To the design office,

We are an army bomb disposal service. We need a remotely driven tracked robot with an arm, so that our teams can look at, lift away or disrupt a suspect object without walking up to it. We plan on 20 a year. It is a middle-priced product: reliability comes before price, but our own workshop must be able to repair it.

With the arm stretched out it must hold 10 kg at 1.8 m ahead of its own front, and at 1.8 m to either side of its centreline, on level ground without tipping. It must grip objects up to 130 mm wide and turn them.

It travels at 0.6 m/s or more, passes an 800 mm doorway, climbs building stairs of 35 degrees with 180 mm risers, and clears 45 mm of rubble between its tracks. Our vans offer a bay 2.5 m long and 1.4 m high, and their lifts take 320 kg.

A mission lasts 4 hours, most of it standing still with cameras and radio on; count on 300 W on average. Our chargers and test bench are made for 24 V vehicles with 800 W of drive power, so please keep to that. The robot works outdoors, in rain and mud, up to 45 °C.

Operators drive by radio, and by cable out to 120 m where radio is forbidden. They need to see the road, the gripper and the robot itself.

It must carry our recoilless water jet disruptor: 60 mm body, 2.7 kg, fired electrically. The disruptor must stay on target while the gripper turns. Somebody standing at the robot must be able to stop every movement and make the disruptor safe, out of reach of the arm.

Please tell us plainly where you fall short.

# The design

## What the brief asks in newtons

I size for 285 kg ready to go.

- **Stairs:** 285 × 9.81 × sin 35° = 1,600 N. At the belt's 76.5 mm radius that is 61 N m per track.
- **Arm out:** I allow 16 kg for the upper arm, 12 kg for the forearm and 20 kg for the head with disruptor. With 10 kg in the jaws the shoulder sees (16 × 0.4 + 12 × 1.2 + 20 × 1.85 + 10 × 2.18) × 9.81 = 780 N m.

## Climbing stairs through an 800 mm door

| Option | Result |
|---|---|
| Large wheels | A radius above the 180 mm riser means wheels of about 400 mm, and a high hull |
| Two belts, front wheel raised | Low hull; the belt spans two stair edges |

I take the belts. The sprocket's centre stands 254 mm up, so a 180 mm riser meets the belt where it slopes upward. Two wheels on each side sit on a bogie that rocks 15 degrees each way, and the idler slides on rails to tension the belt. Width over the bogie's screw heads is 694 mm.

Each 400 W motor gives 39 N m continuously and 98 N m at peak through 36:1. Stairs therefore run on the overload. At 83 rpm the belt moves at 8.7 × 0.0765 = 0.67 m/s.

## Keeping a long arm from tipping the robot

The arm is 793 mm plus 880 mm, and the jaws reach about 2,520 mm from the slew axis. The load hangs 2,275 mm ahead of the front road wheel: 10 × 2.275 = 23 kg m, and the arm and head add 62 kg m.

Lithium batteries would be lighter, but I would then have to add ballast. Two lead-acid batteries, 48 kg together, sit 680 mm behind that wheel and give back 33 kg m. They also cost less. The rest of the robot has to hold the other 52 kg m, which its weighed parts must show.

Sideways the base is much shorter. The controller works out the centre of mass from the joint sensors and a tilt sensor, and stops any move that leaves under 9 degrees to tipping. I estimate full reach up to 55 degrees of slew, and 2,050 mm at 90 degrees.

## A shoulder that swings 155 degrees

| Drive | At the end of the swing |
|---|---|
| 20 kN actuator straight onto a 97 mm crank | lever 97 × cos 77.5° = 21 mm, 420 N m: too weak |
| Same actuator through two rockers and two links | lever 45 mm, 900 N m |

The least lever falls where the arm is stretched forward, so 900 N m is the figure to set against 780. The collar that the check below asks for weakens the case for the linkage: if it ends the swing near the folded pose, 28 degrees go and 127 remain, and the straight crank would have 97 × cos 63.5° = 43 mm and 870 N m. That is 11% over the need against the linkage's 15%, and the masses are estimates, so I keep the linkage. The elbow has a 151 mm crank, and a 13 kN actuator pushes it directly.

| Axis | Needs | Has | Drive |
|---|---|---|---|
| Shoulder | 780 N m | 900 | ball screw, rockers |
| Elbow | 390 N m | 480 | 13 kN × 37 mm |
| Wrist pitch | 89 N m | 110 | 7.5 N m × 36 × 0.42, worm |
| Wrist roll | 10 kg held 285 mm off axis | 28 N m | 600:1 |
| Slew | arm on a side slope of about 16° | 270 N m | 2,200:1 |
| Jaws | 98 N load | 316 N per jaw | 2,100 / 2 × 34 / 113 |

The slew bearing is a bought crossed roller unit. A tilting moment near 980 N m loads it with about 4 × 980 / 0.148 = 26 kN, against 76.8 kN static.

Shoulder and elbow turn on pairs of taper roller bearings, with shims to set the preload. The linkage pins run in lined bushes.

## Jaws that roll, a disruptor that doesn't

The disruptor is clamped to the head, 150 mm beside the roll axis, so it stays aimed while the gripper turns. A screw and nut pull both jaws shut through links, and the screw holds without power. Fully open, the pads stand 148 mm apart at their narrowest. Open jaws pass the disruptor with only about 9 mm to spare, by estimate.

## What twenty a year means for the pieces

No mould or casting pattern pays at this volume. The pieces are therefore mostly cut from plate, bar and tube, and an army workshop can remake many of them.

| Pieces | Material | Process | What it asks of the shape |
|---|---|---|---|
| Hull sides, belly | aluminium 5052-H32 | laser, bend, weld | side corners follow the belly's bends |
| Deck plate, 12 mm | aluminium 6061-T6 | laser, drill | flat, lowered in as a unit |
| Arm cheeks, 8 mm | aluminium 7075-T6 | laser, then bored | thick enough for M4 threads in the edge |
| Worm housing, palm, jaws | aluminium 7075-T6 | milling | two to four setups |
| Rockers, links | 42CrMo4 | laser, then bored | flat, 10 mm |
| Arm pins, worm, slew gear | 42CrMo4 | turning; gear hobbed | room for the cutter to run out |
| Road and bogie wheels | acetal | turning | sprung rings round the bearings |
| Sprockets, idlers | aluminium 6061-T6 | turning, milling | keyed or on bearings |
| Bumper | mild steel S235 | bend, weld | plain tube |

I buy the belts, motors, actuators, worm wheel, slew bearing, radio, cameras, pan and tilt unit, firing unit and batteries.

## One cable through four joints

Separate motor leads from the hull would have to cross every joint. Instead, like control boards sit in the hull, on the turret and in the head, and one ten-core trunk links them. It rises through the slew bearing, where 590 mm of free cable takes the twist of 90 degrees each way. Slip rings feed the jaw motor and the reel.

The stop button and arming key are on the rear wall, behind the reel, where the arm can't touch them. The button drops the contactor and the drive relay, all brakes close, and the arming line goes dead. The mast camera's pan and tilt keep their power, so their feed must move behind the drive relay, which changes the main board. The camera has a feed of its own and goes on seeing. Firing needs the key, an arm command and a fire command.

## Building and servicing it

1. Weld and coat the hull.
2. Fit the wheels, electronics, drives and belts.
3. Clamp in the batteries, then lower the deck with its slew drive and close the covers.
4. Add the turret, upper arm, forearm and linkage, then the head, which is built on the bench.
5. Fit the reel and the camera mast.

The electronics tray stands on the belly hatch and comes down with it. Batteries charge in place. Changing them means taking off the reel and the rear cover, which is the price of putting them low and aft.

## Check against the brief

| Target | Verdict |
|---|---|
| 10 kg at 1.8 m ahead | Reach 2.03 m and drive torques suffice on estimated masses; tipping to be worked out from weighed parts, then tested |
| 10 kg at 1.8 m to the side | 2.05 m by estimate; to be tested |
| Grip 130 mm and turn | Opening met, 148 mm; at 130 mm the jaws stand about 35° open and bear on the pads' edges, so their hold on 10 kg is to be tested; turning only for objects that stay within about 125 mm of the roll axis, as longer ones can meet the disruptor. For those it must come out of its clamp before the robot sets off: can your teams work that way? |
| 0.6 m/s | Met, 0.67 m/s |
| 35° stairs | 61 of 98 N m; motor heat, grip and balance to be tested |
| 800 mm door | Met, 694 mm |
| 45 mm rubble | Met: 60 mm under the hatch screws, 53 mm under the level inner bogie beams |
| Bay 2.5 × 1.4 m | Met folded without the collar on the shoulder actuator, about 2.24 × 1.26 m; with it, to be worked out |
| 320 kg | Budget 250 kg, parts and wiring may reach 285 kg; to be weighed |
| 4 hours | 1,200 Wh needed, 1,800 Wh nominal, about 1,400 Wh expected at that rate; to be tested. Batteries worn below 86% of that must be changed |
| 24 V, 800 W | Met, 2 × 400 W |
| Rain, mud, 45 °C | Gaskets and seals fitted; to be tested |
| Radio, 120 m by cable | Radio fitted, range to be tested; cable length met, 150 m on the drum. Radio silence missed: the mast camera's video transmitter shares the camera's feed and sends whenever the camera runs. It needs a switch of its own, and the radio unit's silence has to be shown |
| Views of road, gripper and robot | Three cameras; to be tested |
| Disruptor, 60 mm | Fit met, split clamp of 60 mm bore on the head, which doesn't roll. With the arm ahead, the rear jet can point at the drive camera and grey box: a shield or safe firing poses have to be worked out |
| Stop and make safe | Missed in two points: the mast camera can still pan and tilt, and the arm, swung fully aft, passes over the controls about 1 m above the ground, so one must crouch there. A collar on the shoulder actuator's rod must end the aft swing with the straight arm above a standing person's head; it costs part of the 155 degrees, and its length and the folded size have to be worked out |
| Repair in your workshop | Screwed together, plain cut pieces; gears, boards and bought units must be ordered; to be tested |
| Middle price, reliability first | Not costed, the parts list has to be priced; reliability needs an endurance run |

**Weak spots**

- Full reach isn't available straight to the side.
- Wrist pitch has no hard stop; the controller ends its range. The wrist plates need a stop in case the encoder fails.
- When folded, the arm must go out before the jaws can open fully.
- The controller must also keep the mast camera off the reel.

The model that follows has neither the new feed for pan and tilt nor the collar on the shoulder actuator. Both protect whoever reaches for the stop button, so I won't release the robot until they are built in and tried. The same goes for the transmitter's switch and the wrist's stop, which aren't drawn either.

design.py (build123d, millimetres) builds the pieces and their assembly, and ends with product, the parts list, where each made piece names the folder of its shop programs. Its other words: bodies: what moves as one, the first standing still; joins: how the copies of a body hold; joints: a tree, each at 0 in the pose drawn; stops: copies that meet at the end of a range; loops: pins that close a linkage; couples: gears, screws, belts and cables; cables: drawn only; order: each copy with the way it comes from, and how far; show: about six seconds of the product at work; bends: pressed aside as the other moves; yearly: how many are made in a year; spec: the ratings, loads, sizes and flows of such a product; drives: what moves each axis; tools: tool points with their payload; harnesses: wires and cables with their ends, holds and runs, cut to length. Part 1 of 6:

FILE: design.py
"""Tracked bomb disposal robot: hull, two tracks, turret, plate arm, tool head, cable reel and camera mast."""

import math
from contextlib import contextmanager
from functools import cache
from itertools import zip_longest

from build123d import *


def polar(r, angle, centre=(0, 0)):
    return centre[0] + r * math.cos(math.radians(angle)), centre[1] + r * math.sin(math.radians(angle))


def heading(a, b):
    return math.degrees(math.atan2(b[1] - a[1], b[0] - a[0]))


def ring(r, count, start=0, centre=(0, 0)):
    return [polar(r, start + 360 * k / count, centre) for k in range(count)]


def grid(xs, ys):
    return [(x, y) for x in xs for y in ys]


def four(dx, dy, centre=(0, 0)):
    return grid((centre[0] - dx, centre[0] + dx), (centre[1] - dy, centre[1] + dy))


def tangents(circles):
    """For each circle, the angle at which a band round all of them leaves it for the next."""
    return [heading(a, b) - math.degrees(math.acos((a[2] - b[2]) / math.dist(a[:2], b[:2]))) for a, b in zip(circles, [*circles[1:], circles[0]])]


def on(z, points, up=1):
    """Spots for holes and screws on a face at height z that looks up or down."""
    return [Pos(*p[:2], z) * Rot(0 if up > 0 else 180, 0, 0) for p in points]


def facing(normal, points):
    """Spots on a face with that outward normal."""
    return [Plane(p, x_dir=(0, 1, 0) if abs(normal[0]) > 0.9 else (1, 0, 0), z_dir=normal).location for p in points]


def seen(frame, spot, other):
    """A spot of one frame in the coordinates of another."""
    return tuple((other.inverse() * frame * Pos(*spot)).position)[:2]


def clip_reach(d):
    return d / 2 + 8.5


# ================================================================ sizes
CENTRE = [Location()]
BEARINGS = {"6204": (20, 47, 14), "6206": (30, 62, 16), "6005": (25, 47, 12), "6906": (30, 47, 9), "6810": (50, 65, 7),
            "32005": (25, 47, 15), "32004": (20, 42, 15)}  # ISO 15 and ISO 355: bore, outside, width
CLIP_WALL, CLIP_TAB, GLAND_H, STANDOFF_H, WASHER_T = 2.3, 1.8, 18, 8, 1.6
# Threads (ISO 261) and their clearance holes (ISO 273)
PITCH = {3: 0.5, 4: 0.7, 5: 0.8, 6: 1, 8: 1.25, 10: 1.5, 12: 1.75}
CLEAR = {3: 3.4, 4: 4.5, 5: 5.5, 6: 6.6, 8: 9, 10: 11, 12: 13.5}
FLATS = {4: 7, 5: 8, 6: 10, 8: 13, 10: 16, 12: 18}
SINK = 2.24  # head of an ISO 10642 screw, in diameters
RUN = 0.04  # taken off a shaft that runs or slides in its hole
BUSH_RUN = 0.1  # taken off a pin in a pressed bronze bush, whose bore closes by 0.04
GRIP = 0.03  # added to a shaft that is pressed in
SEAT = 0.01  # added to a shaft under a bearing and taken off its seat: k5, K7
NEST, SOFT_NEST = 47 - SEAT, 49 - 0.08  # seats of the 47 mm bearings: in metal, and in acetal round a tolerance ring
LEAD_IN = 0.5

# The side view: X aft, Y up, Z toward the robot's left. Links are drawn in this view; "w" is a place across it.
SIDE = Plane.XZ.location
HANDS = {"left": 1, "right": -1}

# Hull
HULL_W, SIDE_T, BELLY_T, BELLY_R = 220, 10, 5, 8  # half width
INSIDE = HULL_W - SIDE_T
DECK_Z, DECK_T, BELLY_Z = 383, 12, 70
LEDGE_Z, FLOOR_Z = DECK_Z - DECK_T, BELLY_Z + BELLY_T
DECK_FRONT, RIDGE_X, REAR_FALL, REAR_L = -448, 162, 7, 414
REAR = SIDE * Pos(RIDGE_X, DECK_Z) * Rot(0, 0, -REAR_FALL)  # the side view, turned with the rear deck
REAR_TOP = REAR * Rot(-90, 0, 0)
BELLY = [(-425, LEDGE_Z), (-490, LEDGE_Z), (-540, 318), (-540, 212), (-415, BELLY_Z), (505, BELLY_Z),
         seen(REAR, (REAR_L, -205), SIDE), seen(REAR, (REAR_L, 0), SIDE)]
LIFTING_EYE = (-472, 386)
LEDGE_W, LEDGE_H, LEDGE_Y = 30, 20, 195
FRONT_LEDGE = (-425, 158)
DECK_SCREW_X = (-405, -300, -195, -90, 15, 120)
REAR_SCREW_X, REEL_FOOT_X, CROSS_SCREW_Y = (24, 105, 270), (175, 365), (-80, 80)
CROSS_BAR_X = (18, REAR_L - BELLY_T - LEDGE_W / 2)
COVER_T, SKIRT = 2, 26
FOAM_T, GASKET_T, SPACER_D = 3, 2, 12  # the gaskets as cut and as squeezed down to their spacers
NOSE_TAPE, RIDGE_TAPE, NOSE_LIP = (12, 6), (12, 9), DECK_FRONT - 6.2  # both ends of the deck plate squeeze their tape by 30%
BELLY_WINDOW, HATCH = (-308, 123, -181, 181), (-337, 175, -209, 209)
HATCH_SCREWS = grid(range(-321, 160, 120), (-195, 195)) + grid((-321, 159), (-65, 65))
COVER_SCREWS = grid((-425, -170, 40), (-182, 182)) + grid((145,), (-182, 0, 182)) + [(-425, 0)]
REAR_SCREWS = grid(REAR_SCREW_X, (-LEDGE_Y, LEDGE_Y)) + grid(CROSS_BAR_X, CROSS_SCREW_Y)
REEL_FOOT_SCREWS = grid(REEL_FOOT_X, (-LEDGE_Y, LEDGE_Y))
DECK_VENT, CHARGE_SOCKET, VENT_D, PANEL_HOLE = (68, -124), (120, -160), 40, 22.5  # the panel hole of IEC 60947-5-1
REAR_WALL = REAR * Plane((REAR_L, 0, 0), x_dir=(0, 0, -1), z_dir=(1, 0, 0)).location  # X to the right, Y up from the rear deck
STOP_BUTTON, ARMING_KEY, BREAKER_AT, WALL_VENT = (0, -50), (-58, -50), (0, -135), (160, -160)  # on the rear wall
BREAKER_HALF, BREAKER_HOLES, BREAKER_STUDS = (48, 28), four(57, 24), grid((30,), (13, -13))
SIDE_CLIPS = {"left": {"panel": (270, 410), "plus": (290, 430)}, "right": {"minus": (290, 430)}}  # behind the upper tensioner rails
BULKHEAD_X, BULKHEAD_T, BULKHEAD_CLIP, WINDOW_Y, WINDOW_Z = 140, 6, (12, 235), (25, 180), (130, 325)
SWITCH_BOX, SWITCH_BOX_SIZE = (88, -70), (132, 44, 50)
SWITCH_BOX_SCREWS, PANEL_SCREWS = grid((-56, 56), (-10,)), grid((-56, 56), (0,))
BUMPER_DROP, BUMPER_Y = -88, 118
BUMPER_FOOT_HOLES = four(26, 24)
SIDE_SOCKETS = grid((18, 44, 70), (-50,))

# Supply and electronics
BATTERY, BATTERY_X, PILLAR_D, TRAY_T = (260, 168, 215), 355, 19, 3
BATTERY_POSTS, PILLAR_X = grid((105,), (-50, 50)), (-60, 60)
BATTERY_ROOM, BATTERY_TAPE, BATTERY_SQUEEZE = 2.5, (50, 10), 3  # the cases vary by 2 each way, which the tray's room and the clamp's pads take up
BATTERY_PAD_L, BATTERY_PAD_Y = 150, 40
BATTERY_Y, PILLAR_H = (PILLAR_D + BATTERY[1] + BATTERY_ROOM) / 2, BATTERY[2] + BATTERY_TAPE[1] - BATTERY_SQUEEZE
TRAY_MOUNTS, MOUNT_H, SHELF_T = grid((-290, 105), (-165, 165)), 20, 6
HATCH_Z = BELLY_Z - GASKET_T
SHELF_Z = HATCH_Z + MOUNT_H + SHELF_T
CONTROLLER_AT, CONTACTOR_AT, TRAY_CLIPS = (-200, -95), (-45, -135), {"tray minus": (5, 62), "tray plus": (72, -122.5), "tray trunk": (-245, 20)}
CONTROLLER_HOLES, CONTACTOR_HOLES = four(60, 68), grid((0,), (-34, 34))
AXIS_BOARD, MAIN_BOARD, BOARD_T = (160, 84), (150, 84), 1.6
HULL_BOARD_AT, MAIN_BOARD_AT = (-190, 115), (10, 115)
AXIS_HOLES, MAIN_HOLES = grid((-75, 0, 75), (-37, 37)), grid((-70, 0, 70), (-37, 37))
AXIS_TRUNK_PLUGS, AXIS_MOTOR_PLUGS, AXIS_SMALL_PLUGS = grid((5, -50), (-27,)), grid((-46, 3, 52), (26,)), grid((41, 55, 67), (-27,))
MAIN_PLUGS, MAIN_BUS_PLUGS = [(-35, -27), (35, -27), (-42, 26)], grid((10, 26, 42, 58), (27,))

# Running gear: wheels as (x, z, radius)
SPROCKET, ROAD_WHEEL, IDLER = (-487, 254, 72), (-325, 112, 97), (450, 121, 90)
BOGIE, BOGIE_SPAN, BOGIE_R, BOGIE_SWING, BEAM_R, BEAM_T = (65, 85), 105, 70, 15, 32, 8
TRACK_MID, TRACK_W, CARCASS, CLEAT, LUGS = 285, 100, 9, 6, 42
LUG_IN, LUG_OUT, LUG_H = 21, 37, 14
WHEEL_HALF, SPROCKET_HALF, IDLER_HALF, SPROCKET_TEETH = 45, 38, 20, 8
POST_HALF, POST_TOP, POST_BOLT, POST_CAP_T = 27, 160, 129, 6  # above the bogie's pivot
POST_LANDS = (-POST_HALF, -10, 10, POST_HALF)  # the inner beam stops flat on two lands under the post's foot
POST_SCREWS, PAD_SCREW_X = grid((-15, 15), (62,)), (-15, 15)
PAD_HALF, PAD_R = 52, 700
PAD_ARC = (*polar(PAD_R, -97.5, (BOGIE[0], 286)), PAD_R)
TRACK_PATH = [SPROCKET, ROAD_WHEEL, (BOGIE[0] + BOGIE_SPAN, BOGIE[1], BOGIE_R), IDLER, PAD_ARC]
HOUSING_D, HOUSING_IN, HOUSING_OUT = 92, 150, 232
HOUSING_SCREWS, GEARBOX_SCREWS = ring(53, 6, 30), ring(39, 4, 45)
DRIVE_KEYS = (110, TRACK_MID)
AXLE_SCREWS = four(23, 12)
RAIL_X, RAIL_Y, RAIL_SCREW_X = (208, 490), 38, (225, 308, 391, 474)
SLIDE_X, SLIDE_OUT, JACK_X, JACK_W = (302, 490), 239, (207, 262), 250  # the jack bolt stands clear of the rails, for an open spanner
JACK_SCREWS = grid((217, 235), (0,))

# Slew drive
SLEW_X, SLEW_BEARING_H = -80, 25
SLEW_OUTER, SLEW_INNER, COLLAR_SCREWS = ring(93.5, 12, 15), ring(56, 12, 15), ring(120, 6, 30, (SLEW_X, 0))
SLEW_MODULE, SLEW_TEETH, SLEW_PINION_TEETH, SLEW_GEAR_Z = 3, 68, 17, (340, 365)
SLEW_OFFSET = SLEW_MODULE * (SLEW_TEETH + SLEW_PINION_TEETH) / 2
SLEW_BACKLASH, SLEW_STOPS, SLEW_STOP_H = 0.25, [polar(88, 128), polar(88, -128)], 18  # the stops meet the motor plate past the range
SLEW_MOTOR_Z, SLEW_PLATE_T = 322, 10
SLEW_PINION_H, SLEW_CAP_H, SLEW_CAP_SPIGOT = 30, 13, 3  # the pinion's cap is a journal that runs in a bush of the deck plate
SLEW_PILLARS, SLEW_MOTOR_SCREWS = grid((-14, 44), (-52, 52)), ring(32.5, 4, 45)

# Arm: axes and pose
SHOULDER, UPPER_L, FORE_L, WRIST_DROP = (-418, 591), 793, 880, 8
UPPER_ANGLE, ELBOW_ANGLE, WRIST_ANGLE = 51.5, 20, 82.5
UPPER = SIDE * Pos(*SHOULDER) * Rot(0, 0, UPPER_ANGLE)  # X toward the elbow
FORE = UPPER * Pos(UPPER_L, 0) * Rot(0, 0, -ELBOW_ANGLE)  # -X toward the wrist
WRIST = FORE * Pos(-FORE_L, -WRIST_DROP)
HEAD = WRIST * Rot(0, 0, WRIST_ANGLE - 180)  # X toward the jaws
CHEEK_T, BASE_IN, UPPER_IN, FORE_IN, WEB_T = 8, 85, 67, 49, 2  # cheeks, their inner faces, the covers on their edges
BOSS_D, BOSS_T, PIN_HEAD, HUB_SPIGOT = 62, 9, 30, 55
BOSS_SCREWS = ring(24, 6)
FELT_T, PIVOT_RING_T = 2, 8.4  # the felt is squeezed by a fifth
CONE_SHIM = 0.5  # picked at assembly: one between the cones sets the preload, one outside each fills the fork

# Shoulder linkage and elbow actuator
SHOULDER_ROCKER, SHOULDER_TRUNNION, SHOULDER_PIN, ELBOW_PIN = (-316, 501), (0, 568), (97, -8), (-150, -21)
ROCKER_L, LINK_L = 182, 170
EYE_HALF, ELBOW_EYE_HALF, ROCKER_IN, ROCKER_T = 25, 10, 26, 10
SHOULDER_ROD_D, ELBOW_ROD_D = 30, 26
ROCKER_OUT = ROCKER_IN + ROCKER_T
LINK_OUT = ROCKER_OUT + 1 + ROCKER_T
YOKE_SCREWS = four(26, 26)
RAM_MOTOR = (16, -66)  # the shoulder actuator's motor lies beside its screw


def knee(pivot, pin):
    """Where the rocker meets its links."""
    span = math.dist(pivot, pin)
    return polar(ROCKER_L, heading(pivot, pin) - math.degrees(math.acos((ROCKER_L**2 + span**2 - LINK_L**2) / (2 * ROCKER_L * span))), pivot)


SHOULDER_KNEE, ELBOW_EYE = knee(SHOULDER_ROCKER, seen(UPPER, SHOULDER_PIN, SIDE)), seen(FORE, ELBOW_PIN, UPPER)
SHOULDER_RAM = SIDE * Pos(*SHOULDER_TRUNNION) * Rot(0, 0, heading(SHOULDER_TRUNNION, SHOULDER_KNEE))
ELBOW_RAM = UPPER * Pos(*SHOULDER_PIN) * Rot(0, 0, heading(SHOULDER_PIN, ELBOW_EYE))

# Turret
TURRET_Z, TURRET_T, CROSS_WEB_T, CROSS_WEB_H = 424, 12, 12, 44
BASE_CHEEK = [(*SHOULDER, 33), (*SHOULDER_ROCKER, 34), (-285, 457, -10), (-272, TURRET_Z + 3, 3), (57, TURRET_Z + 3, 3), (50, 530, 10),
              (*SHOULDER_TRUNNION, 34), (-62, 630, -50), (-220, 576, 38)]
CROSS_WEB_X, FOOT_RAIL_X, FOOT_RAIL = (-266, 51), (-259, 44), (20, 30)
FOOT_BOLT_X, FOOT_SCREW_X = (-245, -180, -120, -40, 30), (-225, -160, -100, -60, 10)
CROSS_WEB_SCREW_Z = (10, 34)
BASE_DOUBLER = [(-380, 602, 3), (-380, 553, 3), (-172, 550, 3), (-172, 598, 3), (-215, 606, 3)]
BASE_DOUBLER_SCREWS = grid((-366, -340, -314, -288, -228, -185), (588,)) + grid((-362, -335, -290, -228), (562,)) + [(-260, 572)]
CABLE_LANE, HUB_LID_T, HUB_LID_SCREWS = 40, 6, ring(39.5, 4)

# Upper arm
UPPER_CHEEK = [(0, 0, 33), (168, -85, 20), (821, -22, 12), (UPPER_L, 0, 33)]
UPPER_BACK = Pos(*polar(20, tangents(UPPER_CHEEK)[1], UPPER_CHEEK[1])) * Rot(0, 0, tangents(UPPER_CHEEK)[1] + 90) * Rot(90, 0, 0)
UPPER_COVER, UPPER_COVER_X, UPPER_COVER_CLIPS = (165, 565), (180, 265, 350, 435, 520), [(300, -35), (507, -7.5)]
UPPER_DOUBLER = [(133, 30, 3), (133, -72, 3), (168, -99, 3), (325, -84, 3), (325, -30, 3), (245, 30, 3)]
UPPER_DOUBLER_SCREWS = (grid((142, 171, 200, 230), (18,)) + [(142 + 31 * k, -43 + 4 * k) for k in range(4)]
                        + [(180 + 30 * k, -88 + 3 * k) for k in range(3)] + ring(24, 6, 0, (290, -56)))
UPPER_TUBE, DOUBLER_CLIP, UPPER_HOLE = (557, -27), (156, 2), (305, -3)
RIB_T, RIBS = 12, {637: (-52, -8, (4, -20, -43)), 712: (-44, -23, (12, -12, -35))}  # place: back edge, notch, screws

# Forearm
FORE_TOP, FORE_END = 25, -815
FORE_CHEEK = [(0, 0, 33), (-45, FORE_TOP + 30, -30), (FORE_END + 3, FORE_TOP - 3, 3), (FORE_END + 3, -60, 3), (-350, -37, 40)]
FORE_BACK = Pos(0, FORE_TOP) * Rot(-90, 0, 0)
FORE_BELLY = Pos(*polar(3, tangents(FORE_CHEEK)[3], FORE_CHEEK[3])) * Rot(0, 0, tangents(FORE_CHEEK)[3] + 90) * Rot(90, 0, 0)
FORE_COVER, FORE_COVER_X, FORE_COVER_CLIPS = (FORE_END, -75), tuple(range(-795, -90, 100)), grid((-105, -300, -480), (7.5,))
FORE_FLOOR, FORE_FLOOR_X = (0, 330), (15, 134, 225, 315)
FORE_TUBE, FORE_CABLE_SLOT, FORE_CLIP, FORE_HOLE = (-435, -32), (-592, 0), (-718, 12), (-303, -20)
TONGUE_SCREWS = grid((-738, -698, -658), (0, -24, -48)) + grid((-718, -678), (-12, -36))

# Boxes: a base and two ends of plate under a folded hood
BOX_T, HOOD_GAP = 8, 0.3
HOOD_TAPE, HOOD_SQUEEZE = (6, 6), 1.6
GREY_BOX, GREY_BOX_AT, GREY_BOX_GAP = (270, 156, 100), (-73, 502), 10
GREY_BOX_MOUNTS, GREY_BOX_BACK_GLANDS, GREY_BOARD_AT = grid((-62, 98), (-36, 20)), grid((-104,), (-24, 8)), (2, 0)
GREY_BOX_REAR_GLANDS, GREY_BOX_FRONT_GLANDS = {(25, 66): 25, (-15, 66): 25, (-50, 66): 12}, {(-30, 47): 12}
DRIVE_CAMERA, CAMERA_ARM_SCREWS = (-280, 484, 150), grid((-252,), (472, 496))

# Radio and aerials
RADIO_X, RADIO_Y, RADIO_H = (-115, 125), 155, 96
RADIO_SCREWS = grid((RADIO_X[0] - 8, RADIO_X[1] + 8), (RADIO_Y - 30, RADIO_Y + 30))
RADIO_PLUGS, RADIO_STUBS = [(-58, 135), (-30, 175), (12, 175), (46, 135), (70, 178)], [(-90, 155), (100, 155)]
WHIP_AT, SHORT_AERIAL_AT, AERIAL_POST_H = (222, 150), (-146, 150), 110
SHELF_CLIPS = [(120, 0)]

# Head: X runs from the wrist axis toward the jaws, and the units lie one under the other in -Y
HEAD_HALF, PITCH_Y, ROLL_MOTOR_Y, TOOL_Y = 38, -63, -123, -183
WORM_BOX, WORM_BOX_FLOOR, WORM_COVER_W = 55, -91, 28
WORM_MODULE, WORM_TEETH, WORM_ANGLE, WORM_HALF, WORM_BACKLASH = 2.5, 36, 4, 20, 0.12
WORM_LEAD = round(math.pi * WORM_MODULE / math.cos(math.radians(WORM_ANGLE)), 3)
WHEEL_R = WORM_LEAD * WORM_TEETH / (2 * math.pi)
WORM_R = round(-PITCH_Y - WHEEL_R, 1)
WORM_SHIM = 0.5  # picked at assembly to take up the play of the worm's bearings
WORM_COVER_SCREWS = [(-40, 40), (40, 40), (-47, -32), (47, -32), (-12, -84), (22, -84)]
WORM_NIPPLE = facing((1, 0, 0), [(WORM_BOX, -20, 0)])  # the housing is packed with synthetic worm gear grease
TIE_RODS, MOTOR_SCREWS, MOTOR_D, MOTOR_END, MOTOR_CAP_L = four(21.5, 21.5), ring(20, 4), 52, -218, 38
GEAR_CASE_X, REAR_BLOCK_X, FRONT_BLOCK_X = (-35, 1), (1, 27), (125, 235)
ROLL_SPAN, FRONT_BLOCK_SPAN = (-44, 91), (-79, 42)  # about the tool's axis
ROLL_MODULE, ROLL_TEETH, ROLL_PINION_TEETH = 1.5, 44, 36
FRONT_NEST = 65.05  # the thin ring of the front bearing lies in retaining compound
ROLL_OFFSET = ROLL_MOTOR_Y - TOOL_Y
TOOL = HEAD * Pos(0, TOOL_Y) * Plane.YZ.location  # Z along the tool, X toward the wrist axis, Y to the left
CASE_SCREWS = grid((-36, 30), (-31, 31))
GUSSET = [(-42, -68, 3), (-32, -156, 3), (164, -162, 3), (162, -134, 3), (48, -68, 3)]
GUSSET_T, GUSSET_SCREWS = 6, {"worm": grid((-30, 5, 40), (-77,)), "rear": grid((14,), (-108, -138)), "front": grid((135, 153), (-151,))}
GUSSET_CLIP = (50, -125)
FLANGE_X, PALM_X, FLANGE_SCREWS = 246, 286, ring(31.5, 4, 45)  # the screws of ISO 9409-1-63-4-M6, without its pilot and dowel
JAW_MOTOR_SCREWS, SLIP_RING_SCREWS = ring(17.5, 4), ring(17.5, 3)
JAW_HALF, JAW_LINK_T, JAW_PLATE_W, JAW_PLATE_T = 10, 4, 14.5, 6
JAW_PIVOT, JAW_LEVER, NUT_PIN, JAW_TRAVEL = (378, 51), (-11, -34), (304, 17), 24.7
VEE, VEE_ANGLE, VEE_FLANK, PAD_L = (113, -41.4), 20, 20, 18  # the notch in each jaw's tip that centres round objects
JAW = [(-17, 13, 8), (-21, -42, 8), (-1, -44, 8), (22, -17, 12), (70, -20, 12), polar(VEE_FLANK, 180 + VEE_ANGLE, VEE), (*VEE, 6.5), polar(VEE_FLANK, -VEE_ANGLE, VEE),
       (134, -38, 3), (82, 22, 20), (-4, 32, 10)]
NUT_HALF = 12
JAW_PILOT, NEEDLE_WASHER_T, NEEDLE_CAGE_T, JAW_FLOAT = 2, 1, 2, 0.1  # an AXK 0821 on the motor's pilot takes the thrust of opening
JAW_SCREW_FOOT = JAW_PILOT + 2 * NEEDLE_WASHER_T + NEEDLE_CAGE_T + JAW_FLOAT
JAW_SET_SCREW = facing((1, 0, 0), [(11, 0, 13)])
JAW_THREAD = (45, round(NUT_PIN[0] + NUT_HALF + JAW_TRAVEL - FLANGE_X, 1))
JAW_PLATE_SCREWS = grid((294, 308), (-41, 41))
GUARD_Y, GUARD_POST_X = -76, 229
DISRUPTOR, DISRUPTOR_CLAMP_X = (-6, 150), (126, 226)  # from the tool's axis: toward the wrist, to the left
CLAMP_SCREWS, SADDLE_SCREW_X = grid((-36, 36), (-37, 37)), (-25, 25)
FIRING_SOCKET = (-40, 0, -45)
HEAD_BOX, HEAD_BOX_X, HEAD_BOARD_AT, HEAD_BOX_MOUNTS = (245, 90, 100), 205, (-18, 0), grid((-65, 15), (-22, 22))
HEAD_GLANDS = {(-27, 78): 12, (0, 80): 16, (27, 78): 12, (-27, 56): 12, (0, 56): 12, (27, 56): 12, (0, 35): 12}
HEAD_LENS, HEAD_LAMP_X = (0, 62), 0
LENS_TILT, FIRING_UNIT_X, FIRING_UNIT_HOLES = 28, 88, grid((0,), (-33, 33))
HEAD_LAMP_HOLES = facing((0, 1, 0), [(HEAD_LAMP_X + x, HEAD_BOX[1] / 2 + HOOD_GAP + COVER_T, 48) for x in (6, 22)])
ACCESSORY_PLUG = Pos(-1038, -27, 450) * Rot(0, -17, 0)
TOOL_RAIL, TOOL_RAIL_T = (-198, 27, -226, -164), 10
TOOL_RAIL_SCREWS, TOOL_SOCKET_SCREWS = grid((14,), (-208, -172)), grid((-138, -112), (-214, -186))
TOOL_SOCKET, TOOL_SOCKET_T, HANDLE_Y = (-198, -100, -250, -172), 44, -209
HANDLE = [(-150, -17), (-150, 17), (-250, 17, 60), (-364, 12, 14), (-364, -17, 12)]

# Cable reel, in the rear deck's side view
REEL, REEL_R, REEL_IN, DRUM_HALF, DRUM_D, FLANGE_T = (332, 148), 112, 205, 166, 110, 10
REEL_FOOT, REEL_BASE = (40, 20), GASKET_T + COVER_T
REEL_CHEEK = [(148, REEL_BASE), (398, REEL_BASE), (398, 214, 14), (282, 214, 10), (150, 36, 6)]
STUB_SCREWS, DRUM_SCREWS = ring(17, 4, REAR_FALL), ring(DRUM_D / 2 - 5, 6)
REEL_FOOT_END_SCREWS = [(x + dx, REEL_BASE + REEL_FOOT[1] / 2) for x in REEL_FOOT_X for dx in (-12, 12)]
TETHER_START, REEL_MOTOR_L, REEL_PILOT, REEL_MOTOR_SCREWS = (0, DRUM_D / 2, -80), 104, 2, ring(17.5, 4)
TETHER_D, DRUM_WALL, DRUM_GROMMET = 5, 10, (6, 12, 5)  # the grommet seals the drum round the slip ring's lead
TETHER_CLIP = Plane((0, DRUM_D / 2, -48), x_dir=(0, 0, 1), z_dir=(0, 1, 0))  # three dead turns lie between the tether's soldered end and this clip
THRUST_WASHER = (24, 42, 2)
AERIAL_BRACKET, AERIAL_LEAN, BRACKET_SPARES = (345, 200), 10, grid((-20, 20), (27,))
BRACKET_SCREWS = [(AERIAL_BRACKET[0] + x, AERIAL_BRACKET[1]) for x in (-20, 20)]
CHEEK_CLIPS = [(262, 150), (215, 62), (270, 52), (345, 42)]

# Camera mast
MAST_X, MAST_Y, MAST_D, MAST_CLAMP_Z, MAST_TOP = 534, 243, 36, (520, 550), 578
MAST_CLAMP_SCREWS = grid((MAST_X - 31, MAST_X + 31), (sum(MAST_CLAMP_Z) / 2,))
PAN_SCREWS, CRADLE_SCREWS = ring(27, 4, 45), four(18, 20)
TILT_Z, TILT_ANGLE, CRADLE_H = 72, 7, 88
MAST = Pos(MAST_X, MAST_Y, MAST_TOP)
CRADLE = MAST * Pos(0, 0, TILT_Z) * Rot(0, -TILT_ANGLE, 0)
MAST_CAMERA, MAST_CAMERA_SIZE, SUN_HOOD_L = (-98, 92), (72, 74), 72
CAMERA_SOCKETS = facing((1, 0, 0), [(MAST_CAMERA[1], y, z) for y, z in ((-17, 52), (-17, 22), (8, 37))])
SUN_HOOD_SCREWS = [spot for s in (1, -1) for spot in facing((0, s, 0), [(MAST_CAMERA[0] - 8, s * 34, z) for z in (28, 52)])]

# Bumper and trailing rod, in the rear deck's side view
BUMPER_X, BUMPER_HALF, BUMPER_BEND, BUMPER_D, BUMPER_BOX, BUMPER_FOOT_T = 650, 300, 58, 25, 30, 8
ROD_D, ROD_BEND, ROD_W = 20, 45, 160
ROD_PATH = [(456, -110), (456, 128), (556, 228), (982, 228)]
ROD_EYES, ROD_SOCKET_X = (684, 930), (438, 508)
ROD_SOCKET_SCREW_X = (478, 498)


# ---------------------------------------------------------------- sketches and features
UP = (Align.CENTER, Align.CENTER, Align.MIN)
DOWN = (Align.CENTER, Align.CENTER, Align.MAX)


def outline(points):
    """A polygon; a third number rounds that corner."""
    with BuildSketch() as sketch:
        Polygon(*[p[:2] for p in points], align=None)
        for p in points:
            if len(p) > 2:
                fillet(sketch.vertices().sort_by_distance((*p[:2], 0))[0], p[2])
    return sketch.sketch


def oblong(x0, x1, y0, y1, r=0):
    return outline([(x, y, r) if r else (x, y) for x, y in ((x0, y0), (x1, y0), (x1, y1), (x0, y1))])


def wrapped(circles):
    """The outline of a taut band round circles (x, y, r), anticlockwise; a negative radius is a hollow."""
    turns = tangents(circles)
    with BuildSketch() as sketch:
        with BuildLine():
            for k, (x, y, r) in enumerate(circles):
                start, end, after = turns[k - 1], turns[k], circles[(k + 1) % len(circles)]
                swept = (end - start) % 360 if r > 0 else -((start - end) % 360)
                ThreePointArc(*[polar(r, start + f * swept, (x, y)) for f in (0, 0.5, 1)])
                Line(polar(r, end, (x, y)), polar(after[2], end, after))
        make_face()
    return sketch.sketch


def slab(sketch, z0, z1, plane=Plane.XY, mode=Mode.ADD):
    extrude(plane.offset(z0) * sketch, z1 - z0, dir=plane.z_dir, mode=mode)


def pocket(sketch, z0, z1, plane=Plane.XY):
    slab(sketch, z0, z1, plane, Mode.SUBTRACT)


def round_bar(d, z0, z1, centre=(0, 0), plane=Plane.XY, mode=Mode.ADD):
    with Locations(plane.location * Pos(*centre, z0)):
        Cylinder(d / 2, z1 - z0, align=UP, mode=mode)


def bore(d, z0, z1, centre=(0, 0), plane=Plane.XY):
    round_bar(d, z0, z1, centre, plane, Mode.SUBTRACT)


def lathe(points, mode=Mode.ADD, place=Location()):
    """Revolves a profile of (radius, z)."""
    revolve(place * (Plane.XZ * outline(points)), Axis.Z.located(place), mode=mode)


def stepped(z, steps, mode=Mode.ADD, edge=LEAD_IN):
    """A shaft or a bore from z upward in steps of (diameter, end), with a lead-in at both ends."""
    points = []
    for d, end in steps:
        points += [(d / 2, z), (d / 2, end)]
        z = end
    lead = -edge if mode == Mode.ADD else edge
    (r0, z0), (r1, z1) = points[0], points[-1]
    lathe([(0, z0), (r0 + lead, z0), (r0, z0 + edge), *points[1:-1], (r1, z1 - edge), (r1 + lead, z1), (0, z1)], mode)


def bored(z, steps):
    stepped(z, steps, Mode.SUBTRACT)


def groove(d0, d1, z0, z1):
    lathe([(d0 / 2, z0), (d1 / 2, z0), (d1 / 2, z1), (d0 / 2, z1)], Mode.SUBTRACT)


def drilled(spots, d, depth):
    with Locations(*spots):
        Cylinder(d / 2, depth, align=DOWN, mode=Mode.SUBTRACT)


def tapped(spots, m, depth):
    """Blind threads, with the tap drill three pitches deeper."""
    drilled(spots, m, depth)
    drilled(spots, m - PITCH[m], depth + 3 * PITCH[m])


def coned(spots, d, depth):
    with Locations(*spots):
        Cone(d / 2 - depth, d / 2, depth, align=DOWN, mode=Mode.SUBTRACT)


def countersunk(spots, m, depth):
    drilled(spots, CLEAR[m], depth)
    coned(spots, SINK * m, (SINK - 1) * m / 2)


def counterbored(spots, m, depth, sunk):
    drilled(spots, CLEAR[m], depth)
    drilled(spots, 1.5 * m + 2, sunk)


def seat(spots, d, depth):
    """A reamed or bored hole with a lead-in."""
    drilled(spots, d, depth)
    coned(spots, d + 2 * LEAD_IN, 2 * LEAD_IN)


def key_seat(d, width, deep, length, z):
    """DIN 6885 seat on the +X side of a shaft."""
    with BuildSketch() as slot:
        with Locations((0, z)):
            SlotOverall(length, width, rotation=90)
    pocket(slot.sketch, d / 2 - deep, d, Plane.YZ)


def teeth(module, count, backlash=0.0):
    """Involute teeth of 20 degrees, one of them on +X."""
    pitch, angle = module * count / 2, math.radians(20)
    base, root, tip = pitch * math.cos(angle), pitch - 1.25 * module, pitch + module

    def half(r):
        a = math.acos(min(base / r, 1))
        return math.degrees((math.pi * module / 2 - backlash) / (2 * pitch) + math.tan(angle) - angle - math.tan(a) + a)

    low = max(base, root)
    radii = [low + (tip - low) * f for f in (0, 0.1, 0.3, 0.65, 1)]
    edges = []
    for k in range(count):
        mid, step = 360 * k / count, 360 / count
        for s in (-1, 1):
            flank = [polar(r, mid + s * half(r)) for r in radii]
            edges += [Edge.make_three_point_arc(*flank[:3]), Edge.make_three_point_arc(*flank[2:])]
            if low > root:
                edges.append(Edge.make_line(polar(root, mid + s * half(low)), flank[0]))
        edges.append(Edge.make_three_point_arc(*[polar(tip, mid + f * half(tip)) for f in (-1, 0, 1)]))
        edges.append(Edge.make_three_point_arc(*[polar(root, mid + a) for a in (half(low), step / 2, step - half(low))]))
    return Face(Wire.combine(edges)[0])


def folded(path, t, r):
    """The section of a sheet whose outside runs along path, turning left, with bends of inside radius r."""
    ways = [(Vector(b) - Vector(a)).normalized() for a, b in zip(path, path[1:])]
    normals = [Vector(-w.Y, w.X) for w in ways]
    inner = [Vector(p) + (a + b) * (t / (1 + a.dot(b))) for p, a, b in zip(path, [normals[0], *normals], [*normals, normals[-1]])]
    inner = [(p.X, p.Y) for p in inner[::-1]]
    return outline([path[0], *[(*p, r + t) for p in path[1:-1]], path[-1], inner[0], *[(*p, r) for p in inner[1:-1]], inner[-1]])


# ---------------------------------------------------------------- standard parts
@cache
def make_screw(kind, m, length):
    with BuildPart() as screw:
        shank = [(0, -length), (0.4 * m, -length), (m / 2, -length + m / 10)]
        if kind == "ISO4762":
            top = m
            lathe([*shank, (m / 2, 0), (0.75 * m + 0.5, 0), (0.75 * m + 0.5, 0.9 * m), (0.67 * m + 0.45, m), (0, m)])
        elif kind == "ISO10642":
            top = 0
            lathe([*shank, (m / 2, (1 - SINK) * m / 2), (SINK * m / 2, 0), (0, 0)])
        elif kind == "ISO7380":
            top = 0.55 * m
            lathe([*shank, (m / 2, 0), (0.95 * m, 0), (0.86 * m, 0.22 * m), (0.42 * m, top), (0, top)])
        else:
            top = 0
            lathe([*shank, (m / 2, 0), (0, 0)])
        if kind == "ISO4017":
            slab(outline(ring(FLATS[m] / math.sqrt(3), 6)), 0, 0.63 * m)
        else:
            pocket(outline(ring((0.45 if kind == "ISO4762" else 0.33) * m, 6)), top - 0.45 * m, top)
    return screw.part


@cache
def make_nut(m, flats, height, collar=0):
    with BuildPart() as nut:
        slab(outline(ring(flats / math.sqrt(3), 6)), 0, height)
        if collar:
            round_bar(flats - 1, height, height + collar)
        bore(m, 0, height + collar)
    return nut.part


@cache
def make_ring(inside, outside, height):
    """Washers, seals, bushes and the rings of bearings."""
    with BuildPart() as part:
        round_bar(outside, 0, height)
        bore(inside, 0, height)
    return part.part


def make_race(size, inner):
    d, outside, width = BEARINGS[size]
    between = d + 0.32 * (outside - d)
    return make_ring(d, between, width) if inner else make_ring(between + 0.6, outside, width)


@cache
def make_circlip(groove_d, t):
    with BuildPart() as clip:
        round_bar(1.22 * groove_d, 0, t, (-0.03 * groove_d, 0))
        slab(oblong(0, groove_d / 2 + 4, -5, 5, 1.5), 0, t)
        bore(groove_d, 0, t)
        pocket(oblong(0, groove_d, -0.8, 0.8), 0, t)
    return clip.part


@cache
def make_key(width, height, length):
    with BuildPart() as key:
        with BuildSketch():
            SlotOverall(length, width)
        extrude(amount=height)
    return key.part


@cache
def make_dowel(d, z0, z1, edge=LEAD_IN):
    with BuildPart() as pin:
        stepped(z0, [(d, z1)], edge=edge)
    return pin.part


@cache
def make_p_clip(d):
    """The screw at the origin; the cable runs along Y."""
    with BuildPart() as clip:
        round_bar(d + 2 * CLIP_WALL - 0.2, -6, 6, (-clip_reach(d), d / 2 + CLIP_WALL), Plane.XZ)
        slab(outline([(-clip_reach(d), -6), (6, -6, 4), (6, 6, 4), (-clip_reach(d), 6)]), 0, CLIP_TAB)
        bore(d, -6, 6, (-clip_reach(d), d / 2 + CLIP_WALL), Plane.XZ)
        bore(5.3, 0, CLIP_TAB)
    return clip.part


@cache
def make_gland(m, cable):
    with BuildPart() as gland:
        lathe([(0, -8), (m / 2, -8), (m / 2, 14), (m / 2 + 1, 14), (m / 2 + 1, GLAND_H, 2.5), (0, GLAND_H)])
        for z0, z1 in ((0, 3.5), (6, 14)):
            slab(outline(ring((m + 3) / math.sqrt(3), 6)), z0, z1)
        bore(cable, -8, GLAND_H)
        bore(cable + 2, -8, 8)
    return gland.part


@cache
def make_conduit_gland():
    with BuildPart() as gland:
        stepped(-8, [(25, 0), (32, 9), (38, 30), (35, 34)])
        slab(outline(ring(19, 6, 30)), 0, 6)
        groove(35, 40, 18, 21)
        bored(-8, [(14, 8), (8.4, 14), (31, 34)])
    return gland.part


@cache
def make_standoff():
    with BuildPart() as post:
        slab(outline(ring(5.5 / math.sqrt(3), 6)), 0, STANDOFF_H)
        round_bar(3, -4, 0)
        bore(3, 2, STANDOFF_H)
    return post.part


def sleeve(inside, outside, length):
    with BuildPart() as part:
        stepped(0, [(outside, length)], edge=0.3)
        stepped(0, [(inside, length)], Mode.SUBTRACT, edge=0.3)
    return part.part


def end_cap(d, t, m, nose=0):
    """The washer under a countersunk screw at a shaft's end; its nose bears on a bearing's inner ring."""
    with BuildPart() as cap:
        stepped(0, [(nose, 1), (d, t)] if nose else [(d, t)])
        countersunk(on(t, [(0, 0)]), m, t)
    return cap.part


def flanged_bush(d, outside, flange, length, t):
    with BuildPart() as bush:
        stepped(-length, [(outside + 2 * GRIP, 0), (flange, t)], edge=0.3)
        stepped(-length, [(d, t)], Mode.SUBTRACT, edge=0.3)
    return bush.part


# ---------------------------------------------------------------- hull
def hull_side(hand):
    with BuildPart() as side:
        top = [(RIDGE_X, DECK_Z), (-457, DECK_Z), (-457, 401, 10), (-484, 401, 10), (-500, 364)]
        slab(outline([*top, *[(*p, BELLY_R + BELLY_T) for p in BELLY[2:-1]], BELLY[-1]]), 0, SIDE_T)
        drilled(on(SIDE_T, [LIFTING_EYE]), 12.5, SIDE_T)
        drilled(on(SIDE_T, [SPROCKET]), HOUSING_D + 0.5, SIDE_T)
        threads = [(SPROCKET[0] + x, SPROCKET[1] + y) for x, y in HOUSING_SCREWS] + grid(RAIL_SCREW_X, (IDLER[1] - RAIL_Y, IDLER[1] + RAIL_Y))
        drilled(on(SIDE_T, threads), 6, SIDE_T)
        bolts = [(c[0] + x, c[1] + y) for c, points in ((ROAD_WHEEL, AXLE_SCREWS), (BOGIE, POST_SCREWS), ((0, IDLER[1]), JACK_SCREWS)) for x, y in points]
        drilled(on(SIDE_T, bolts), CLEAR[8], SIDE_T)
        drilled(on(SIDE_T, [(BOGIE[0], BOGIE[1] + POST_BOLT)]), CLEAR[12], SIDE_T)
        drilled(on(SIDE_T, grid(sum(SIDE_CLIPS[hand].values(), ()), (IDLER[1] + RAIL_Y,))), 5, SIDE_T)
        if hand == "left":
            drilled(on(SIDE_T, [seen(REAR * Pos(*SWITCH_BOX), p, SIDE) for p in SWITCH_BOX_SCREWS]), CLEAR[6], SIDE_T)
            drilled(on(SIDE_T, [seen(REAR * Pos(*SWITCH_BOX), (-30, -4), SIDE)]), 18, SIDE_T)
        else:
            drilled(on(SIDE_T, [seen(REAR, p, SIDE) for p in SIDE_SOCKETS]), 16, SIDE_T)
    return side.part


@cache
def make_belly():
    with BuildPart() as belly:
        slab(folded(BELLY, BELLY_T, BELLY_R), -INSIDE, INSIDE, Plane.XZ)
        pocket(oblong(*BELLY_WINDOW, 12), BELLY_Z, FLOOR_Z)
        drilled(on(FLOOR_Z, HATCH_SCREWS), 8.7, BELLY_T)
        drilled(on(FLOOR_Z, [(BATTERY_X + x, 0) for x in PILLAR_X]), CLEAR[8], BELLY_T)
        feet = facing((1, 0, 0), [(REAR_L, BUMPER_DROP + y, s * BUMPER_Y + w) for s in (1, -1) for w, y in BUMPER_FOOT_HOLES])
        drilled([REAR * spot for spot in feet], CLEAR[8], BELLY_T)
        for spots, d in (([STOP_BUTTON, ARMING_KEY], PANEL_HOLE), ([WALL_VENT], VENT_D + 0.5), ([(BREAKER_AT[0] + x, BREAKER_AT[1] + y) for x, y in BREAKER_HOLES], CLEAR[5])):
            drilled([REAR_WALL * spot for spot in on(0, spots)], d, BELLY_T)
        x, y = [half + 0.5 for half in BREAKER_HALF]
        pocket(Pos(*BREAKER_AT) * oblong(-x, x, -y, y, 3), -BELLY_T, 0, Plane(REAR_WALL))
    return belly.part


@cache
def make_belly_hatch():
    with BuildPart() as hatch:
        slab(oblong(*HATCH, 14), -BELLY_T, 0)
        drilled(on(0, HATCH_SCREWS + TRAY_MOUNTS), 7, BELLY_T)
    return hatch.part


def frame_gasket(outside, inside, holes=()):
    with BuildPart() as gasket:
        slab(oblong(*outside), 0, FOAM_T)
        pocket(oblong(*inside), 0, FOAM_T)
        for spot in holes:
            bore(SPACER_D, 0, FOAM_T, spot)
    return gasket.part


def deck_seal(wide, thick):
    with BuildPart() as tape:
        slab(oblong(0, thick, -INSIDE, INSIDE), 0, wide)
    return tape.part


@cache
def make_clinch_nut():
    with BuildPart() as nut:
        stepped(-0.9, [(8.7, 0), (11, 4)], edge=0.1)
        bore(6, -0.9, 4)
    return nut.part


@cache
def make_vent():
    with BuildPart() as vent:
        lathe([(0, -12), (VENT_D / 2, -12), (VENT_D / 2, 0), (24, 0), (24, 2), (21, 2), (21, 11), (24, 11), (24, 14, 2), (0, 16)])
        bore(36, -12, 11)
        for turn in (0, 60, 120):
            pocket(Rot(0, 0, turn) * oblong(-25, 25, -8.5, 8.5), 2, 11)
        round_bar(37, 0.5, 1.5)  # the gauze across the bore, without its meshes
    return vent.part


def ledge(x0, x1, holes):
    with BuildPart() as bar:
        slab(oblong(x0, x1, -LEDGE_W / 2, LEDGE_W / 2), -LEDGE_H, 0)
        drilled(on(0, grid(holes, (0,))), 6, LEDGE_H)
    return bar.part


@cache
def make_bulkhead():
    with BuildPart() as wall:
        slab(oblong(-INSIDE, INSIDE, FLOOR_Z, LEDGE_Z - LEDGE_H), 0, BULKHEAD_T)
        for s in (1, -1):
            pocket(oblong(*sorted(s * y for y in WINDOW_Y), *WINDOW_Z, 25), 0, BULKHEAD_T)
        drilled(on(BULKHEAD_T, [BULKHEAD_CLIP]), 5, BULKHEAD_T)
    return wall.part


@cache
def make_deck_plate():
    with BuildPart() as deck:
        slab(oblong(DECK_FRONT, FRONT_LEDGE[1], 1 - INSIDE, INSIDE - 1, 4), 0, DECK_T)
        pocket(oblong(-395, -235, -150, 150, 25), 0, DECK_T)
        bore(158, 0, DECK_T, (SLEW_X, 0))
        seat(on(DECK_T, [(SLEW_X + SLEW_OFFSET, 0)]), 23, DECK_T)  # for an ISO 3547 wrapped bush
        drilled(on(DECK_T, [(SLEW_X + x, y) for x, y in SLEW_OUTER]), 8, DECK_T)
        drilled(on(DECK_T, [(SLEW_X + SLEW_OFFSET + x, y) for x, y in SLEW_PILLARS]), 8, DECK_T)
        drilled(on(DECK_T, COVER_SCREWS + COLLAR_SCREWS), 6, DECK_T)
        countersunk(on(DECK_T, deck_screws()), 6, DECK_T)
    return deck.part


def deck_screws():
    return grid(DECK_SCREW_X, (-LEDGE_Y, LEDGE_Y)) + grid((FRONT_LEDGE[1] - LEDGE_W / 2,), CROSS_SCREW_Y)


def cover_section():
    half = HULL_W + 2 + COVER_T
    return folded([(half, -SKIRT), (half, 0), (-half, 0), (-half, -SKIRT)], COVER_T, 3)


@cache
def make_front_cover():
    with BuildPart() as cover:
        slab(cover_section(), DECK_FRONT, RIDGE_X - 0.5, Plane.YZ)
        slab(folded([(DECK_FRONT, 0), (NOSE_LIP, 0), (NOSE_LIP, -15)], COVER_T, 3), 2 - INSIDE, INSIDE - 2, Plane.XZ)
        bore(213, -COVER_T, 0, (SLEW_X, 0))
        drilled(on(0, COVER_SCREWS + COLLAR_SCREWS), 7, COVER_T)
    return cover.part


@cache
def make_front_gasket():
    with BuildPart() as gasket:
        slab(oblong(DECK_FRONT, RIDGE_X - 0.5, 1 - HULL_W, HULL_W - 1), 0, FOAM_T)
        for x0, x1 in ((-411, SLEW_X - 15), (SLEW_X + 15, 131)):
            pocket(oblong(x0, x1, -168, 168, 10), 0, FOAM_T)
        round_bar(268, 0, FOAM_T, (SLEW_X, 0))
        bore(210, 0, FOAM_T, (SLEW_X, 0))
        drilled(on(FOAM_T, COVER_SCREWS + COLLAR_SCREWS), SPACER_D, FOAM_T)
    return gasket.part


@cache
def make_rear_cover():
    with BuildPart() as cover:
        slab(cover_section(), 3, REAR_L - 8, Plane.YZ)
        drilled(on(0, REAR_SCREWS + REEL_FOOT_SCREWS), 7, COVER_T)
        drilled(on(0, [CHARGE_SOCKET]), PANEL_HOLE, COVER_T)
        drilled(on(0, [DECK_VENT]), VENT_D + 0.5, COVER_T)
    return cover.part


@cache
def make_switch_box():
    length, height, depth = SWITCH_BOX_SIZE
    with BuildPart() as box:
        slab(oblong(-length / 2, length / 2, -depth / 2, depth / 2, 4), -height / 2, height / 2)
        pocket(oblong(-63, 63, -22, 22, 5.5), height / 2 - 5, height / 2)
        pocket(oblong(-52, 52, -22, 22, 5.5), height / 2 - 5 - GASKET_T, height / 2)
        pocket(oblong(-46, 46, -17, 17, 8), 4 - height / 2, height / 2)
        tapped(on(height / 2 - 5, PANEL_SCREWS), 4, 8)
        tapped(facing((0, 1, 0), [(x, depth / 2, z) for x, z in SWITCH_BOX_SCREWS]), 6, 12)
        drilled(facing((0, 1, 0), [(-30, depth / 2, -4)]), 18, 10)
    return box.part


@cache
def make_switch_panel():
    with BuildPart() as panel:
        slab(oblong(-62.5, 62.5, -21.5, 21.5, 5.5), 0, COVER_T)
        drilled(on(COVER_T, PANEL_SCREWS), CLEAR[4], COVER_T)
        bore(12.5, 0, COVER_T)
    return panel.part


@cache
def make_power_switch():
    with BuildPart() as switch:
        lathe([(0, -16), (6, -16), (6, 0), (8.5, 0), (8.5, 3), (4, 5), (2, 7), (3, 20, 2), (0, 20)])
    return switch.part


@cache
def make_stop_button():
    with BuildPart() as button:
        lathe([(0, -26), (11, -26), (11, 0), (23, 0), (23, 3), (13, 7), (13, 20), (20, 20), (20, 32, 7), (0, 33)])
    return button.part


@cache
def make_arming_switch():
    with BuildPart() as switch:  # safe, with its key taken out
        lathe([(0, -26), (11, -26), (11, 0), (15, 0), (15, 8, 2), (8, 8), (8, 11, 1), (0, 11)])
        pocket(oblong(-1, 1, -4.5, 4.5), 2, 11)
    return switch.part


@cache
def make_charging_socket():
    with BuildPart() as socket:
        lathe([(0, -18), (11, -18), (11, 0), (15, 0), (15, 3), (12, 3), (12, 14, 2), (0, 14)])
    return socket.part


@cache
def make_panel_socket():
    with BuildPart() as socket:
        stepped(-14, [(16, 0)])
        slab(outline(ring(11.5, 6)), 0, 4)
        bore(12, -5, 4)
    return socket.part


# ---------------------------------------------------------------- supply and electronics
def terminals(z, spots):
    """M6 studs with their nuts; cable lugs lie under the nuts."""
    for spot in spots:
        round_bar(14, z, z + 6, spot)
        round_bar(6, z, z + 16, spot)
        slab(outline(ring(FLATS[6] / math.sqrt(3), 6, 0, spot)), z + 9, z + 14)


@cache
def make_battery():
    with BuildPart() as battery:
        slab(oblong(-BATTERY[0] / 2, BATTERY[0] / 2, -BATTERY[1] / 2, BATTERY[1] / 2, 6), 0, BATTERY[2])
        chamfer(battery.edges().group_by(Axis.Z)[0], 3)
        terminals(BATTERY[2], BATTERY_POSTS)
    return battery.part


@cache
def make_battery_tray():
    half = (BATTERY[0] + BATTERY_ROOM) / 2 + TRAY_T
    wide = BATTERY_Y + (BATTERY[1] + BATTERY_ROOM) / 2 + TRAY_T
    with BuildPart() as tray:
        slab(folded([(-half, 30), (-half, 0), (half, 0), (half, 30)], TRAY_T, 4), 12 - wide, wide - 12, Plane.XZ)
        slab(folded([(-wide, 22), (-wide, 0), (wide, 0), (wide, 22)], TRAY_T, 4), 24 - half, half - 24, Plane.YZ)
        drilled(on(TRAY_T, grid(PILLAR_X, (0,))), CLEAR[8], TRAY_T)
    return tray.part


@cache
def make_battery_pillar():
    with BuildPart() as pillar:
        stepped(0, [(PILLAR_D, PILLAR_H)])
        tapped(on(PILLAR_H, [(0, 0)]) + on(0, [(0, 0)], -1), 8, 16)
    return pillar.part

@cache
def make_battery_clamp():
    with BuildPart() as plate:
        slab(oblong(-80, 80, -70, 70, 10), 0, SHELF_T)
        drilled(on(SHELF_T, grid(PILLAR_X, (0,))), CLEAR[8], SHELF_T)
    return plate.part


@cache
def make_battery_pad():
    with BuildPart() as pad:
        Box(BATTERY_PAD_L, *BATTERY_TAPE, align=UP)
    return pad.part


@cache
def make_rubber_mount():
    with BuildPart() as mount:
        round_bar(20, 0, MOUNT_H)
        drilled(on(MOUNT_H, [(0, 0)]) + on(0, [(0, 0)], -1), 6, 8)
    return mount.part


@cache
def make_electronics_tray():
    with BuildPart() as tray:
        slab(oblong(-302, 117, -178, 178, 10), 0, SHELF_T)
        drilled(on(SHELF_T, TRAY_MOUNTS), CLEAR[6], SHELF_T)
        drilled(on(SHELF_T, TRAY_CLIPS.values()), 5, SHELF_T)
        for m, centre, holes in ((5, CONTROLLER_AT, CONTROLLER_HOLES), (5, CONTACTOR_AT, CONTACTOR_HOLES),
                                 (3, HULL_BOARD_AT, AXIS_HOLES), (3, MAIN_BOARD_AT, MAIN_HOLES)):
            drilled(on(SHELF_T, [(centre[0] + x, centre[1] + y) for x, y in holes]), m, SHELF_T)
    return tray.part


@cache
def make_traction_controller():
    with BuildPart() as unit:
        slab(oblong(-70, 70, -75, 75, 5), 0, 4)
        slab(oblong(-70, 70, -60, 60, 5), 4, 36)
        for y in range(-40, 41, 16):
            pocket(oblong(-30, 30, y - 4, y + 4), 28, 36)
        terminals(36, grid((52,), (-30, 30)))
        drilled(on(4, CONTROLLER_HOLES), CLEAR[5], 4)
    return unit.part


@cache
def make_contactor():
    with BuildPart() as unit:
        slab(oblong(-12, 12, -41, 41, 8), 0, 4)
        round_bar(54, 0, 58)
        terminals(58, grid((-15, 15), (0,)))
        drilled(on(4, CONTACTOR_HOLES), CLEAR[5], 4)
    return unit.part


@cache
def make_circuit_breaker():
    """Z points into the hull; the isolator's lever and the three reset buttons stand outside."""
    x, y = BREAKER_HALF
    with BuildPart() as unit:
        slab(oblong(-65, 65, -35, 35, 6), -4, 0)
        slab(oblong(-x, x, -y, y, 3), 0, 30)
        terminals(30, BREAKER_STUDS)
        round_bar(44, -8, -4, (22, 0))
        slab(oblong(17, 27, -20, 20, 3), -22, -8)
        for spot in grid((-28,), (-20, 0, 20)):
            round_bar(14, -16, -4, spot)
        drilled(on(0, BREAKER_HOLES), CLEAR[5], 4)
    return unit.part


def bare_board(size, holes):
    with BuildPart() as board:
        slab(oblong(-size[0] / 2, size[0] / 2, -size[1] / 2, size[1] / 2), 0, BOARD_T)
        drilled(on(BOARD_T, holes), 3.2, BOARD_T)
    return board.part


# ---------------------------------------------------------------- running gear
def track_stations(shift):
    """Places one pitch apart on the track's inner face, X along it and Y inward; with no shift, the first is at the sprocket's front."""
    turns, runs = tangents(TRACK_PATH), []
    for k, wheel in enumerate(TRACK_PATH):
        after = TRACK_PATH[(k + 1) % len(TRACK_PATH)]
        runs.append((math.radians((turns[k] - turns[k - 1]) % 360) * (wheel[2] + CARCASS / 2), wheel, turns[k - 1], True))
        runs.append((math.dist(polar(wheel[2], turns[k], wheel), polar(after[2], turns[k], after)), wheel, turns[k], False))
    length, places = sum(run[0] for run in runs), []
    first = math.radians((180 - turns[-1]) % 360) * (SPROCKET[2] + CARCASS / 2)
    for k in range(LUGS):
        way = (first + (k + shift) * length / LUGS) % length
        for long, wheel, angle, curved in runs:
            if way <= long:
                break
            way -= long
        angle += math.degrees(way / (wheel[2] + CARCASS / 2)) if curved else 0
        places.append(Pos(*polar(wheel[2], angle, wheel)) * Rot(0, 0, angle + 90) * Pos(0 if curved else way, 0))
    return places


@cache
def make_track():
    def band(out):
        return wrapped([(x, z, r + out) for x, z, r in TRACK_PATH])

    half = TRACK_W / 2
    with BuildPart() as track:
        for s in (1, -1):
            cleat = Plane.XZ.offset(CARCASS - 5) * outline([(-20, 2 * s), (-2, 2 * s), (20, half * s), (2, half * s)])
            add([place * extrude(cleat, CLEAT + 6, dir=(0, -1, 0), mode=Mode.PRIVATE) for place in track_stations(s / 4)])
        slab(band(CARCASS), -half, half)
        slab(band(CARCASS + CLEAT), -half, half, mode=Mode.INTERSECT)
        pocket(band(0), -half, half)
        lug = extrude(outline([(-9, -2), (9, -2), (5, LUG_H), (-5, LUG_H)]), LUG_OUT - LUG_IN, mode=Mode.PRIVATE)
        add([place * Pos(0, 0, z) * lug for place in track_stations(0) for z in (LUG_IN, -LUG_OUT)])
    return track.part
